**Kick-off: scissor-action eyelash curler**

Our beauty-tool customers want a hand-operated curler for the upper lashes, worked by a thumb loop and a finger loop. Home users hold it to the lid, squeeze for a few seconds and repeat toward the lash tips. We plan 500,000 a year at a factory cost of no more than €0.70 each.

**The face.** Take the lash line as up to 25 mm wide, curved to a radius of 15 to 20 mm seen from above, with its middle 1 to 3 mm higher than its ends. The head must be no wider than 42 mm, to sit between nose and temple.

**The hand**
- Each loop passes a 16 mm finger.
- At full opening the finger centres are at most 75 mm apart.
- The finger loop moves no more than 3 mm to either side under 1 N.

**Function**
- Opens at least 5 mm everywhere along the lash line.
- A 10 N squeeze puts at least 30 N on the lashes.
- Takes 15 N at the loops, squeezing or spreading, without permanent set.
- Cannot cut lashes, however hard it is squeezed in use.
- Lasts 5,000 squeezes.

**Size.** At most 110 mm long in any position, for the retail card and make-up bag, and at most 25 g.

**Environment.** Bathroom air, skin oils and alcohol wipes. Bright metal finish that stands 24 hours of salt spray. Some users warm the head, so whatever presses on the lashes must stand 120 °C. The part that wears there must be changeable by hand, without tools.

**Making it.** We are a small-metalware firm with a toolroom, presses, machining, wire forming, welding, riveting and polishing. Platers, heat treaters, die casters, plastic and rubber moulders, and spring and fastener makers are all within our usual supply.

---

## What the squeeze asks for

The lashes need 30 N from 10 N at the fingers, so the linkage must multiply by at least three after friction. The strength case is 15 N at the loops, both ways. The jaws must open 5 mm at their worst point and still close into something soft.

Directions below: the thumb loop belongs to the fixed frame, the finger loop to the lever.

## Getting force without a tilting jaw

| Choice | Option | At the brief's limits | Result |
|---|---|---|---|
| Jaw motion | Jaw fixed to the lever, like tongs | 110 mm less half a loop leaves 97 mm. A ratio of 3 splits it 73 to 24, with nothing left for friction. The ends of a bowed jaw, 7 mm nearer the pivot, press about 30% less deep | Rejected |
| | Jaw sliding on two posts, lifted by a short arm | Ratio above 4, nearly parallel closing | Chosen |
| Short arm | 7 mm | Needs a 73° swing for the same lift; finger centres 79 mm apart | Rejected |
| | 10 mm | 49.5° swing; 67 mm apart | Chosen |
| Frame and lever wire | 2.0 mm | About 370 MPa at the lever's knee, against 355 | Rejected |
| | 3.0 mm | Adds nearly 7 g, for about 28 g in all | Rejected |
| | 2.5 mm | About 190 MPa; 21 g in all | Chosen |

When shut, the fingers pull along a line 42 mm from the pivot, and the link's effective arm is 10 mm. So 10 N gives 10 × 42 / 10 = 42 N before friction, and 15 N gives 63 N.

The knee figure is 15 N × 39 mm over two wires of 1.53 mm³ section modulus each. The tight bend raises it locally, so samples must confirm it.

## One link instead of two hinges

The short arm's tip moves on an arc; the lower jaw moves along straight posts. A push rod hinged at both ends would absorb the difference, but it needs a second hinge and long guides to keep the jaw square.

I weld the push wire to the lower jaw's carrier and let the pair tilt. The tilt reaches 3.4° at full opening. Each eye has a 2.9 mm hole on a 2.5 mm post and is only 2.2 mm high, so it tilts freely. With the same play, an eye longer than 0.4 / tan 3.4° = 6.7 mm would bind.

## Fitting the lid

The posts stand 33 mm apart, which makes the head 37.2 mm wide over the eyes. The plate is bowed to a 17.5 mm radius. The posts lean 19° toward the finger side while the jaws' faces are cut level. Seen square to the posts, the lash edge therefore rises 2.4 mm from its ends to its middle, as the lid does.

## Pressing lashes without cutting them

The plate is 0.6 mm strip, with its lower edge rounded to 0.25 mm on both sides. It sinks 0.6 mm into a silicone pad that stands 2 mm above its channel. About 0.2 mm further on, the eyes land on the plate's sleeves, so the edge cannot reach the channel.

At the other end of travel the eyes run onto the bends at the feet of the posts. Neither stop needs an extra piece.

## Keeping the finger loop from flopping

The lever's two flats lie 1.3 mm apart, to leave room for the swaging die. On a plain pin they could move into that gap. The rivet's 2.8 mm body therefore fills it, and its step holds the right flat to its cheek with 0.15 mm of play. A second shoulder bears on the right cheek, so that spinning the tail does not clamp the lever.

## Material and process at 500,000 a year

The cost aim decides the metal: plated carbon steel instead of stainless, which costs far more per kilogram and tends to gall when it slides on itself. It also favours wire and strip, which waste little, and one grip shape for both loops.

| Piece | Material | Process | What it asks of the shape |
|---|---|---|---|
| Handle, two posts | S355, chrome plated | Bend, swage, pierce, butt weld | Flats of 1 × 4.9 mm keep the wire's area |
| Lever | S355, chrome plated | Bend, swage, pierce; mill the tip | Flats at the wire's ends |
| Push wire | Hard-drawn low-carbon steel, chrome plated | Head two collars, bend | All bends made before threading |
| Plate | S355, chrome plated | Progressive die | Strip carries it by the top edge, leaving the lash edge unmarked |
| Carrier | DC01, chrome plated | Blank, draw, trim, size the eyes | Drawing grade; holes sized last |
| Rivet | 304 stainless, bare | Cold head, spin the tail | Steps fall toward the tail |
| Pad | Silicone, about 60 Shore A | Mould | Parting line and gate on the side bead |
| Grips (2) | TPU, about 85 Shore A | Injection mould | Half-round groove formed by slides |

Our bender flattens only wire ends, so the frame is bent in three lengths that meet in the cheeks. Silicone takes the heat at the lashes; the grips are far from it, so TPU will do.

We buy wire, strip, compounds and glue, but no catalogue components.

## An order that rivets the pivot after plating

1. Weld the posts to the handle in a jig and polish the seams.
2. Thread the lever over one collar to the push wire's foot, then weld both collars to the carrier.
3. Plate the frame, linkage and plate separately. Nothing is welded after this.
4. Slide the carrier's eyes down the posts, bringing the lever between the cheeks.
5. Insert the rivet from the left and spin its tail. It is stainless because it is formed after plating.
6. Slide the plate's sleeves over the post tops; crimp and dimple them.
7. Press in the pad and glue in the grips.

## Check against the brief

| Target | Verdict |
|---|---|
| Length 110 mm | Met: 99 mm shut, 96 mm open |
| Head 42 mm | Met: 37.2 mm |
| Mass 25 g | Met: 21 g |
| Lash line 25 mm, curve and rise | Met: 17.5 mm radius along the posts; rise 1.5 mm over 25 mm |
| Opening 5 mm | Met: 6.1 mm at the least |
| 30 N from 10 N | Met: 42 N, an estimated 36 N after friction |
| 15 N without set | Not shown: the carrier must be strengthened first (see weak spots). Then to be tested both ways; spreading asks an estimated 444 of the push wire's 500 MPa |
| No cut lashes | Rounded edge and hard stop; to be tested |
| Finger 16 mm | Met: 18.2 mm inside the grip |
| Finger spread 75 mm | Met: 67 mm |
| Side movement 3 mm | To be tested: estimated 1.3 mm, 2.2 mm at the limits of the holes |
| 5,000 squeezes | To be tested |
| Salt spray 24 h, alcohol, skin oils | To be tested, first at the crimps, which strain the plating |
| 120 °C at the lashes | To be tested; silicone chosen for it |
| Pad changed by hand | Held only by squeeze and beads, with 2 mm standing proud to grip; the pull is to be tried on samples |
| €0.70 | Not costed; pieces, plating and assembly must be priced before tooling is ordered |

Spreading is the weaker direction: I estimate that a push wire of S355 would begin to yield at about 12 N on the loops, so 15 N asks for 355 × 15 / 12 = 444 MPa. The push wire is therefore hard-drawn low-carbon wire with a yield of at least 500 MPa. Before release, welded samples must take 15 N without set, as the weld's heat may soften the wire.

**Weak spots: the first stays open, the others I accept**
- In spreading, I estimate that the carrier reaches 189 MPa at 15 N, against a typical yield of 200 for DC01, which can be as low as 140. Before release the carrier needs sheet thicker than 0.7 mm or a drawing grade with a higher guaranteed yield.
- In closing, the plate's sleeves are the most stressed, at an estimated 275 of 355 MPa.
- Over the last millimetre at each end, the plate's edge runs up to 0.8 mm off the pad's centre line, onto its rounded shoulder.
- The eyes have 0.4 mm of play for the tilt. The lever's tip hole has 0.8 mm across the thrust, so that it threads over the collar. The open head will rattle slightly.
- The frame has two seams to polish flush.

design.py (build123d, millimetres) builds the pieces and their assembly, and ends with product, the parts list, where each made piece names the folder of its shop programs. Its other words: bodies: what moves as one, the first standing still; joins: how the copies of a body hold; joints: a tree, each at 0 in the pose drawn; holds_by: the pair that keeps a setting, or hand, or load; stops: copies that meet at the end of a range; loops: pins that close a linkage; order: each copy with the way it comes from, and how far; show: about six seconds of the product at work; stands: false if it is held, hung or bolted down; set: formed after fitting; along: threaded on before the wire is fixed; yearly: how many are made in a year; spec: the ratings, loads, sizes and flows of such a product.

FILE: design.py
from math import atan2, cos, degrees, radians, sin, sqrt, tan

from build123d import *


# Sizes count from the pivot: x along the rivet, -y toward the finger lever, z up.
STEEL = "structural steel S355"
WIRE = 2.5
FLAT_T, FLAT_W, FLAT_RUN = 0.4 * WIRE, 1.96 * WIRE, 1.2 * WIRE  # a swaged flat and its run-out

# Pivot stack: cheek, two lever flats, cheek
LEVER_GAP = 1.3  # room between the lever's flats for the swaging die
SIDE_PLAY = 0.15
LEVER_X, LEVER_OUT = (LEVER_GAP + WIRE) / 2, LEVER_GAP / 2 + FLAT_T
CHEEK_IN = LEVER_OUT + SIDE_PLAY
CHEEK_OUT = CHEEK_IN + FLAT_T

# Frame
FRAME_LEAN, CHEEK_TOP, CHEEK_BOTTOM = 5, 2, -5
CHEEK_SEAM = -3.2  # the bender swages only wire ends, so the posts are butt welded to the handle here
SHANK_X, SHANK_Z, SHANK_SET, SHANK_R, SHANK_LEAN = 1.4, -9, 5, 10, 2  # the wires close up over SHANK_SET
NECK_Z, NECK_R = 6.4, 3
FORK_Y, FORK_Z, FORK_R = -2.7, 20.3, 10  # these bends stop the carrier at full opening
POST_X, POST_LEN, POST_LEAN = 16.5, 22, 19

# Lever
ARM, ARM_ANGLE = 10, 17
LEVER_FLAT, KNEE, KNEE_R, KNEE_ANGLE = 4.4, 9.1, 3, 58
OPEN, SHUT = -32, 17.5  # swing from the drawn pose: a gap of 6.6, and the plate 0.6 into the pad

# Finger loops and their grips, alike on frame and lever
LOOP_W, LOOP_R, THROAT_R = 24.2, 12, 11
LOOP_LEAD_ANGLE, LOOP_TOP_ANGLE, LOOP_SLANT = 45, 29, 6
FRAME_THROAT, LEVER_THROAT = 13, 18  # down each shank to where its loop leaves it
GRIP_D, GRIP_OFFSET, GRIP_END_R, GRIP_TAIL = 4, 1, 1.6, 14
GRIP_GROOVE = WIRE + 0.1  # half round, with room for the glue

# Rivet: it goes in from the left, and its tail is spun to a dome on the right cheek
DOME_D, DOME_H = 2.6, 0.6
HEAD_D, HEAD_H, HEAD_R = 3.6, 0.6, 0.3
BODY_HOLE, BODY_D = 2.9, 2.8  # the body spans the lever's gap and guides the right flat against its cheek
PIVOT_HOLE, RIVET_D, TAIL_D = 2, 1.9, 1.6  # the shoulder bears on the right cheek and keeps the lever free
RIVET_PLAY = 0.1  # of the tail in its hole before it is set

# Plate
PLATE_R, PLATE_BOTTOM, PLATE_TOP = 17.5, 33.8, 40.7
PLATE_T, LASH_R = 0.6, 0.25  # the lash edge is rounded on both sides
CURL_R, CURL_ANGLE = WIRE / 2, 300  # inside radius and wrap of each sleeve, as crimped
CURL_LEN = 8.4  # the eyes meet the sleeves before the plate can cut the pad
STAKE_D, STAKE_AT = 1, 2  # two dimples in each sleeve, below its top
STAKE_DEPTH = 0.4  # they sink into a cross hole in the post
PLATE_LAND, PLATE_BRIDGE = 0.6, 2  # straight before each sleeve and where the strip carries it

# Carrier and pad: their walls run along the posts, between level faces
CARRIER_W, CARRIER_H, CARRIER_Z = 4.2, 2.2, 27.2
JAW_DEPTH, JAW_R = 10, 21  # the channel's middle line: a V from post to post, rounded to follow the lash edge
CARRIER_T, FLOOR_R = 0.7, 0.5
EYE_HOLE = WIRE + 0.4  # sized into the wall that wraps each post, so that its whole height bears
PAD_TOP, PAD_R = 31.4, 1
PAD_END = 2.2  # from each post's middle, so that the pad passes the sleeves
PAD_SQUEEZE = 0.2
BEAD, BEAD_H, BEAD_Z, BEAD_END = 0.1, 0.6, 28.8, 4  # a bead along each side grips the channel's wall

# Push wire: a wishbone whose foot is a half circle through the lever's tip
PUSH_D, PUSH_X = 1.7, 9
PUSH_LEG, PUSH_R = 4.5, 4.5  # the knee stays near the line of thrust
PUSH_WAIST = Vector(3, -1, 15.7)  # drawn in, so that the legs clear the fork at full opening
COLLAR_D, COLLAR_H = 2.2, 1.8
SEAT_AHEAD = 0.3  # of the channel's middle, which centres each collar on the flat of the floor
PUSH_HOLE, PUSH_FOOT_R, PUSH_FOOT_X = 2.5, 3, 3.1  # the lever threads on over a collar and round the foot's bend
PUSH_SAG = 0.35  # the foot's middle lies so far past the holes' middle, where its bend leaves 0.1 of play

# The head's axes: z runs up the posts from the corners of the fork.
HEAD = Plane((0, FORK_Y, FORK_Z)).rotated((POST_LEAN, 0, 0))
UP = HEAD.z_dir
BOW_REACH = PLATE_R + PLATE_T / 2 + CURL_R
BOW_X = PLATE_BRIDGE / 2
BOW_Y = sqrt(BOW_REACH**2 + PLATE_LAND**2 - (POST_X - BOW_X) ** 2)
BOW_ANGLE = degrees(atan2(POST_X - BOW_X, BOW_Y) - atan2(PLATE_LAND, BOW_REACH))


def on_level(x, y, z):
    """Where a line along the posts, through x and y of the head's axes, reaches the height z."""
    return Axis(HEAD.from_local_coords((x, y)), UP).intersect(Plane.XY.offset(z))


CHANNEL_W, FLOOR_Z = CARRIER_W - 2 * CARRIER_T, CARRIER_Z + CARRIER_T
JAW = FilletPolyline((-POST_X, 0), (0, -JAW_DEPTH), (POST_X, 0), radius=JAW_R)
EYES = [on_level(side * POST_X, 0, CARRIER_Z + CARRIER_H / 2) for side in (1, -1)]
SEAT = on_level(PUSH_X, JAW.intersect(Plane.YZ.offset(PUSH_X))[0].Y - SEAT_AHEAD, CARRIER_Z)
TIP = Vector(0, ARM, 0).rotate(Axis.X, ARM_ANGLE)

# Corners of a loop in its own plane: x outward, y up the shank. Its centre is at (LOOP_W / 2, LEAD).
LEAD = LOOP_W / 2 * tan(radians(LOOP_LEAD_ANGLE / 2))
LOOP_RISE = LEAD + LOOP_W / 2 * tan(radians(45 + LOOP_TOP_ANGLE / 2))
LOOP = [(0, 0), (LOOP_W / 2 - LEAD, LEAD - LOOP_W / 2), (LOOP_W, LEAD - LOOP_W / 2),
        (LOOP_W, LOOP_RISE - LOOP_W * tan(radians(LOOP_TOP_ANGLE))), (0, LOOP_RISE)]
LOOP_RADII = [LOOP_R] * 4 + [THROAT_R]


def loop_plane(top, throat, lean, side):
    """The plane of a loop whose shank leans down from top. It slants, so that the wire comes back beside itself."""
    down, outward = (v.rotate(Axis.X, lean) for v in (Vector(0, 0, -1), Vector(0, side, 0)))
    up = -down * cos(radians(LOOP_SLANT)) - Vector(sin(radians(LOOP_SLANT)), 0, 0)
    middle = top + down * (throat + LOOP_RISE / 2)
    return Plane(middle - up * LOOP_RISE / 2, x_dir=outward, z_dir=outward.cross(up))


FRAME_LOOP = loop_plane(Vector(0, 0, SHANK_Z), FRAME_THROAT, SHANK_LEAN, 1)
LEVER_LOOP = loop_plane(Vector(0, -KNEE, 0), LEVER_THROAT, KNEE_ANGLE - 90, -1)


def way_back(corners):
    return [Vector(-p.X, p.Y, p.Z) for p in corners[::-1]]


# Each wire's centre line: its corners and their bend radii
def handle_line(end=CHEEK_SEAM):
    x, closed = CHEEK_IN + FLAT_T / 2, Vector(SHANK_X, 0, -SHANK_SET).rotate(Axis.X, SHANK_LEAN)
    shank = [Vector(x, 0, end), Vector(x, 0, SHANK_Z), closed + (0, 0, SHANK_Z)]
    return [*shank, *map(FRAME_LOOP.from_local_coords, LOOP), *way_back(shank)], [SHANK_R, SHANK_R, *LOOP_RADII, SHANK_R, SHANK_R]


def lever_line(end=ARM + FLAT_W / 2):
    arm = [Vector(LEVER_X, end), Vector(LEVER_X, -KNEE)]
    return [*arm, *map(LEVER_LOOP.from_local_coords, LOOP), *way_back(arm)], [KNEE_R, *LOOP_RADII, KNEE_R]


def post_line(side, end=CHEEK_SEAM):
    cheek = [Vector(side * (CHEEK_IN + WIRE / 2), 0, z).rotate(Axis.X, FRAME_LEAN) for z in (end, NECK_Z)]
    fork = Vector(side * POST_X, FORK_Y, FORK_Z)
    return [*cheek, fork, fork + UP * POST_LEN], [NECK_R, FORK_R]


def push_line():
    foot = TIP + (TIP - PUSH_WAIST).project_to_plane(Plane.YZ).normalized() * PUSH_SAG
    leg = [SEAT, SEAT - (0, 0, PUSH_LEG), PUSH_WAIST, foot + (PUSH_FOOT_X, 0, 0)]
    radii = [PUSH_R, PUSH_R, PUSH_FOOT_R]
    return leg + way_back(leg), radii + radii[::-1]


def bent_wire(corners, radii, d=WIRE):
    with BuildPart() as wire:
        with BuildLine():
            FilletPolyline(corners, radius=radii)
        with BuildSketch(Plane(corners[0], z_dir=corners[1] - corners[0])):
            Circle(d / 2)
        sweep()
    return wire.part


def swaged_end(root, way, length, flush=0):
    """From the round wire at root: the run-out, then a flat, centred or flush with the wire's +x or -x side."""
    start = Plane(root, x_dir=(1, 0, 0), z_dir=way)
    with BuildPart() as end:
        with BuildSketch(start):
            with BuildLine():
                for quarter in range(4):
                    CenterArc((0, 0), WIRE / 2, 45 + 90 * quarter, 90)
            make_face()
        with BuildSketch(start.offset(FLAT_RUN)) as flat:
            with Locations((flush * (WIRE - FLAT_T) / 2, 0)):
                Rectangle(FLAT_T, FLAT_W)
        loft(ruled=True)
        extrude(flat.sketch, length, dir=way)
    return end.part


def make_handle():
    corners, radii = handle_line(CHEEK_BOTTOM - FLAT_RUN)
    with BuildPart() as handle:
        add(bent_wire(corners, radii))
        for root in corners[0], corners[-1]:
            add(swaged_end(root, (0, 0, 1), CHEEK_SEAM - CHEEK_BOTTOM))
    return handle.part


def post(side, hole):
    corners, radii = post_line(side, CHEEK_TOP + FLAT_RUN)
    with BuildPart() as leg:
        add(bent_wire(corners, radii))
        add(swaged_end(corners[0], (corners[0] - corners[1]).normalized(), CHEEK_TOP - CHEEK_SEAM, flush=-side))
        with Locations(Plane.YZ):
            Hole(hole / 2)
        with Locations(Plane(corners[-1] - UP * STAKE_AT, z_dir=HEAD.y_dir)):
            Hole(STAKE_D / 2, WIRE)
    return leg.part


def make_right_post():
    return post(1, TAIL_D)


def make_left_post():
    return post(-1, BODY_HOLE)


def make_lever():
    corners, radii = lever_line(-LEVER_FLAT - FLAT_RUN)
    with BuildPart() as lever:
        add(bent_wire(corners, radii))
        for root, side in (corners[0], 1), (corners[-1], -1):
            add(swaged_end(root, (0, 1, 0), LEVER_FLAT + ARM, flush=-side))
            with BuildSketch(Plane.YZ.offset(side * LEVER_GAP / 2)):
                with Locations((ARM, 0)):
                    Circle(FLAT_W / 2)
            extrude(amount=side * FLAT_T)
        with Locations(Plane.YZ):
            Hole(PIVOT_HOLE / 2)
            with Locations((ARM, 0)):
                Hole(PUSH_HOLE / 2)
        with BuildSketch(Plane.YZ):
            Circle(BODY_HOLE / 2)
        extrude(amount=-LEVER_OUT, mode=Mode.SUBTRACT)
    return lever.part


def rivet_shank(tail_d=TAIL_D):
    """Radius and height of each corner, from under the head to the tail's root."""
    guide, shoulder = -CHEEK_OUT - LEVER_GAP / 2, -CHEEK_OUT - CHEEK_IN
    return [(BODY_D / 2, 0), (BODY_D / 2, guide), (RIVET_D / 2, guide), (RIVET_D / 2, shoulder), (tail_d / 2, shoulder)]


def make_rivet():
    """Along z, with its head on z = 0."""
    back = -2 * CHEEK_OUT
    with BuildPart() as rivet:
        with BuildSketch(Plane.XZ):
            with BuildLine():
                dome = TangentArc((0, back - DOME_H), (DOME_D / 2, back - DOME_H / 3), tangent=(1, 0))
                Polyline(dome @ 0, (0, HEAD_H), (HEAD_D / 2, HEAD_H), (HEAD_D / 2, 0), *rivet_shank(),
                         (TAIL_D / 2, back), (DOME_D / 2, back), dome @ 1)
            make_face()
        revolve(axis=Axis.Z)
        fillet(rivet.edges().group_by(Axis.Z)[-1], HEAD_R)
    return rivet.part


def make_push_wire():
    """A wishbone with a collar headed on each end."""
    corners, radii = push_line()
    with BuildPart() as wire:
        add(bent_wire(corners, radii, PUSH_D))
        with Locations(corners[0], corners[-1]):
            Cylinder(COLLAR_D / 2, COLLAR_H, align=(Align.CENTER, Align.CENTER, Align.MAX))
    return wire.part


def along_posts(outline, bottom, top):
    """An outline in the head's axes, carried along the posts between two heights."""
    with BuildPart() as solid:
        with BuildSketch(HEAD):
            add(outline)
        extrude(amount=2 * POST_LEN)
        split(bisect_by=Plane.XY.offset(bottom))
        split(bisect_by=Plane.XY.offset(top), keep=Keep.BOTTOM)
    return solid.part


def curl_angle(r):
    """The wrap of a sleeve whose strip is curled to the inside radius r."""
    return CURL_ANGLE * (CURL_R + PLATE_T / 2) / (r + PLATE_T / 2)


def make_plate(curl_r=CURL_R, staked=True):
    """A bowed band with level edges; each end is curled back round its post."""
    with BuildLine() as band:
        bow = CenterArc((BOW_X, BOW_Y), PLATE_R, -90, BOW_ANGLE)
        PolarLine(bow @ 0, BOW_X, 180)
        land = PolarLine(bow @ 1, PLATE_LAND, BOW_ANGLE)
    curl = JernArc(land @ 1, land % 1, curl_r + PLATE_T / 2, -curl_angle(curl_r))
    with BuildSketch() as outline:
        trace(band.line, PLATE_T)
    with BuildPart() as plate:
        add(along_posts(outline.sketch, PLATE_BOTTOM, PLATE_TOP))
        fillet(plate.faces().filter_by(Axis.Z).sort_by(Axis.Z)[0].edges().filter_by(lambda e: e.length > 1.1 * PLATE_T), LASH_R)
        with BuildSketch(HEAD.offset(POST_LEN)):
            trace(curl, PLATE_T)
        extrude(amount=-CURL_LEN)
        for way in (1, -1) if staked else ():
            across = Plane(HEAD.from_local_coords((POST_X, 0, POST_LEN - STAKE_AT)), z_dir=HEAD.y_dir * way)
            with Locations(across.offset(CURL_R)):
                Cylinder(STAKE_D / 2, 2 * STAKE_DEPTH)
            with Locations(across.offset(CURL_R + PLATE_T)):
                Sphere(STAKE_DEPTH, mode=Mode.SUBTRACT)
        mirror(about=Plane.YZ)
    return plate.part


def tray(inset, height):
    """The carrier's outside, or with inset its inside, as a solid."""
    with BuildSketch() as outline:
        SlotArc(JAW, CARRIER_W - 2 * inset)
    with BuildPart() as solid:
        add(along_posts(outline.sketch, CARRIER_Z + inset, CARRIER_Z + height))
        fillet(solid.edges().group_by(Axis.Z)[0], FLOOR_R + CARRIER_T - inset)
    return solid.part


def make_carrier():
    """A bowed channel whose ends wrap the posts as eyes."""
    with BuildPart() as carrier:
        add(tray(0, CARRIER_H))
        add(tray(CARRIER_T, CARRIER_H), mode=Mode.SUBTRACT)
        with Locations(*(Plane(eye, z_dir=UP) for eye in EYES)):
            Hole(EYE_HOLE / 2)
    return carrier.part


def make_pad():
    with BuildSketch() as outline:
        trace(JAW.trim(PAD_END / JAW.length, 1 - PAD_END / JAW.length), CHANNEL_W + PAD_SQUEEZE)
    with BuildSketch() as bead:
        SlotArc(JAW.trim(BEAD_END / JAW.length, 1 - BEAD_END / JAW.length), CHANNEL_W + PAD_SQUEEZE + 2 * BEAD)
    with BuildPart() as pad:
        add(along_posts(outline.sketch, FLOOR_Z, PAD_TOP))
        corners = pad.edges().filter_by(Axis(HEAD.origin, UP)).sort_by(lambda edge: abs(edge.center().X))[-4:]
        fillet(pad.edges().group_by(Axis.Z)[-1] + corners, PAD_R)
        fillet(pad.edges().group_by(Axis.Z)[0], FLOOR_R)
        add(along_posts(bead.sketch, BEAD_Z - BEAD_H / 2, BEAD_Z + BEAD_H / 2))
    return pad.part


def grip_line(tail=GRIP_TAIL):
    with BuildLine() as line:
        ring = CenterArc((LOOP_W / 2, LEAD), LOOP_W / 2, 180, 270 - LOOP_TOP_ANGLE)
        PolarLine(ring @ 1, tail, 180 - LOOP_TOP_ANGLE)
    return line.wire()


def make_grip():
    """An open liner of round section in the loop's plane, with a groove for the wire round its outside."""
    line, across = grip_line(), Plane.XZ.offset(-LEAD)
    with BuildPart() as grip:
        with BuildSketch(across):
            with Locations((GRIP_OFFSET, 0)):
                Circle(GRIP_D / 2)
        sweep(path=line)
        fillet(grip.faces().filter_by(GeomType.PLANE).edges(), GRIP_END_R)
        with BuildSketch(across):
            Circle(GRIP_GROOVE / 2)
            Rectangle(GRIP_D, 2 * GRIP_D, align=(Align.MAX, Align.CENTER))
        sweep(path=line, mode=Mode.SUBTRACT)
    return grip.part


PIVOT = Pos(0, 0, (WIRE + LOOP_W * cos(radians(LOOP_SLANT))) / 2 - FRAME_LOOP.from_local_coords((LOOP_W / 2, LEAD)).rotate(Axis.X, FRAME_LEAN).Z)
FRAME, LEVER = PIVOT * Rot(FRAME_LEAN, 0, 0), PIVOT * Rot(ARM_ANGLE, 0, 0)

if __name__ == "__main__":
    grip = make_grip()
    assembly = Compound(children=[
        FRAME * make_handle(),  # Handle-1
        PIVOT * make_right_post(),  # Right post-1
        PIVOT * make_left_post(),  # Left post-1
        PIVOT * make_plate(),  # Plate-1
        LEVER * make_lever(),  # Lever-1
        PIVOT * Pos(-CHEEK_OUT, 0, 0) * Rot(0, -90, 0) * make_rivet(),  # Rivet-1
        PIVOT * make_push_wire(),  # Push wire-1
        PIVOT * make_carrier(),  # Carrier-1
        PIVOT * make_pad(),  # Pad-1
        FRAME * FRAME_LOOP.location * grip,  # Grip-1
        LEVER * LEVER_LOOP.location * grip,  # Grip-2
    ])

# Frame, linkage and plate are each plated on their own, after their welds; they are then only riveted and crimped.
CHROME = {"material": STEEL, "finish": "chrome"}
product = {
    "name": "Eyelash curler",
    "yearly": 500000,
    "pieces": {
        "Handle": {"folder": "handle", **CHROME},
        "Right post": {"folder": "right_post", **CHROME},
        "Left post": {"folder": "left_post", **CHROME},
        "Plate": {"folder": "plate", **CHROME, "set": True},
        "Lever": {"folder": "lever", **CHROME},
        "Rivet": {"folder": "rivet", "material": "stainless steel 304", "finish": "polished stainless steel", "set": True},
        "Push wire": {"folder": "push_wire", **CHROME, "material": "hard-drawn low-carbon steel"},  # yield at least 500 MPa
        "Carrier": {"folder": "carrier", **CHROME, "material": "steel DC01"},
        "Pad": {"folder": "pad", "material": "silicone", "finish": "#f79bbd plastic"},  # about 60 Shore A
        "Grip": {"folder": "grip", "material": "TPU", "finish": "#f9a8c8 plastic"},  # about 85 Shore A
    },
    "bodies": {"frame": ["Handle-1", "Right post-1", "Left post-1", "Plate-1", "Rivet-1", "Grip-1"],
               "lever": ["Lever-1", "Grip-2"],
               "carrier": ["Carrier-1", "Push wire-1", "Pad-1"]},
    # The frame is laser butt welded in a jig that holds the pivot holes and the post tops, and polished flush
    "joins": [["Right post-1", "Handle-1", "weld"], ["Left post-1", "Handle-1", "weld"],
              ["Push wire-1", "Carrier-1", "weld"],  # both collars are projection welded in one stroke
              ["Plate-1", "Right post-1", "crimp"], ["Plate-1", "Left post-1", "crimp"],
              ["Rivet-1", "Right post-1", "stake"], ["Pad-1", "Carrier-1", "press"],
              ["Grip-1", "Handle-1", "glue"], ["Grip-2", "Lever-1", "glue"]],  # flexible cyanoacrylate along the groove
    # A slider and crank: push wire and carrier are one link, hinged in the lever's tip, whose eyes slide on the posts.
    "joints": [{"name": "squeeze", "type": "hinge", "on": "frame", "moves": "lever", "at": PIVOT.position, "axis": [1, 0, 0],
                "range": [OPEN, SHUT], "holds_by": "hand"},
               {"name": "link", "type": "hinge", "on": "lever", "moves": "carrier", "at": PIVOT.position + TIP, "axis": [1, 0, 0],
                "range": [-19, 29]}],
    "loops": [{"between": ["frame", "carrier"], "type": "slot", "at": PIVOT.position + EYES[0], "axis": [1, 0, 0], "along": UP}],
    # A harder squeeze lands the eyes on the sleeves, 0.2 further on; a harder spread lands the push wire in the fork.
    "stops": [{"joint": "squeeze", "at": SHUT, "between": ["Pad-1", "Plate-1"]},
              {"joint": "squeeze", "at": OPEN, "between": ["Carrier-1", "Right post-1"]}],
    "order": [{"put": ["Handle-1"]},
              {"put": ["Right post-1", "Left post-1"], "from": FRAME.z_axis.direction, "travel": 10},
              {"group": "linkage", "steps": [{"put": ["Push wire-1"]},
                                             {"put": ["Lever-1"], "along": "Push wire-1"},
                                             {"put": ["Carrier-1"], "from": [0, 0, 1], "travel": 10}]},
              {"put": ["@linkage"], "from": UP, "travel": 100},
              {"put": ["Rivet-1"], "from": [-1, 0, 0], "travel": 25},
              {"put": ["Plate-1"], "from": UP, "travel": 15},
              {"put": ["Pad-1"], "path": [UP * CARRIER_H, [0, -20, 0]]},
              {"put": ["Grip-1", "Grip-2"], "from": [1, 0, 0], "travel": 25}],
    "show": [{"move": {"squeeze": OPEN}, "seconds": 1.2}, {"move": {"squeeze": SHUT}, "seconds": 1.5},
             {"move": {"squeeze": OPEN}, "seconds": 1.2}, {"move": {"squeeze": SHUT}, "seconds": 1.5},
             {"move": {"squeeze": 0}, "seconds": 0.6}],
    "stands": False,
    "spec": {"size": [2 * POST_X + CARRIER_W, None, 96], "grams": 21, "loads": [{"joint": "squeeze", "newtons": 15}]},
}
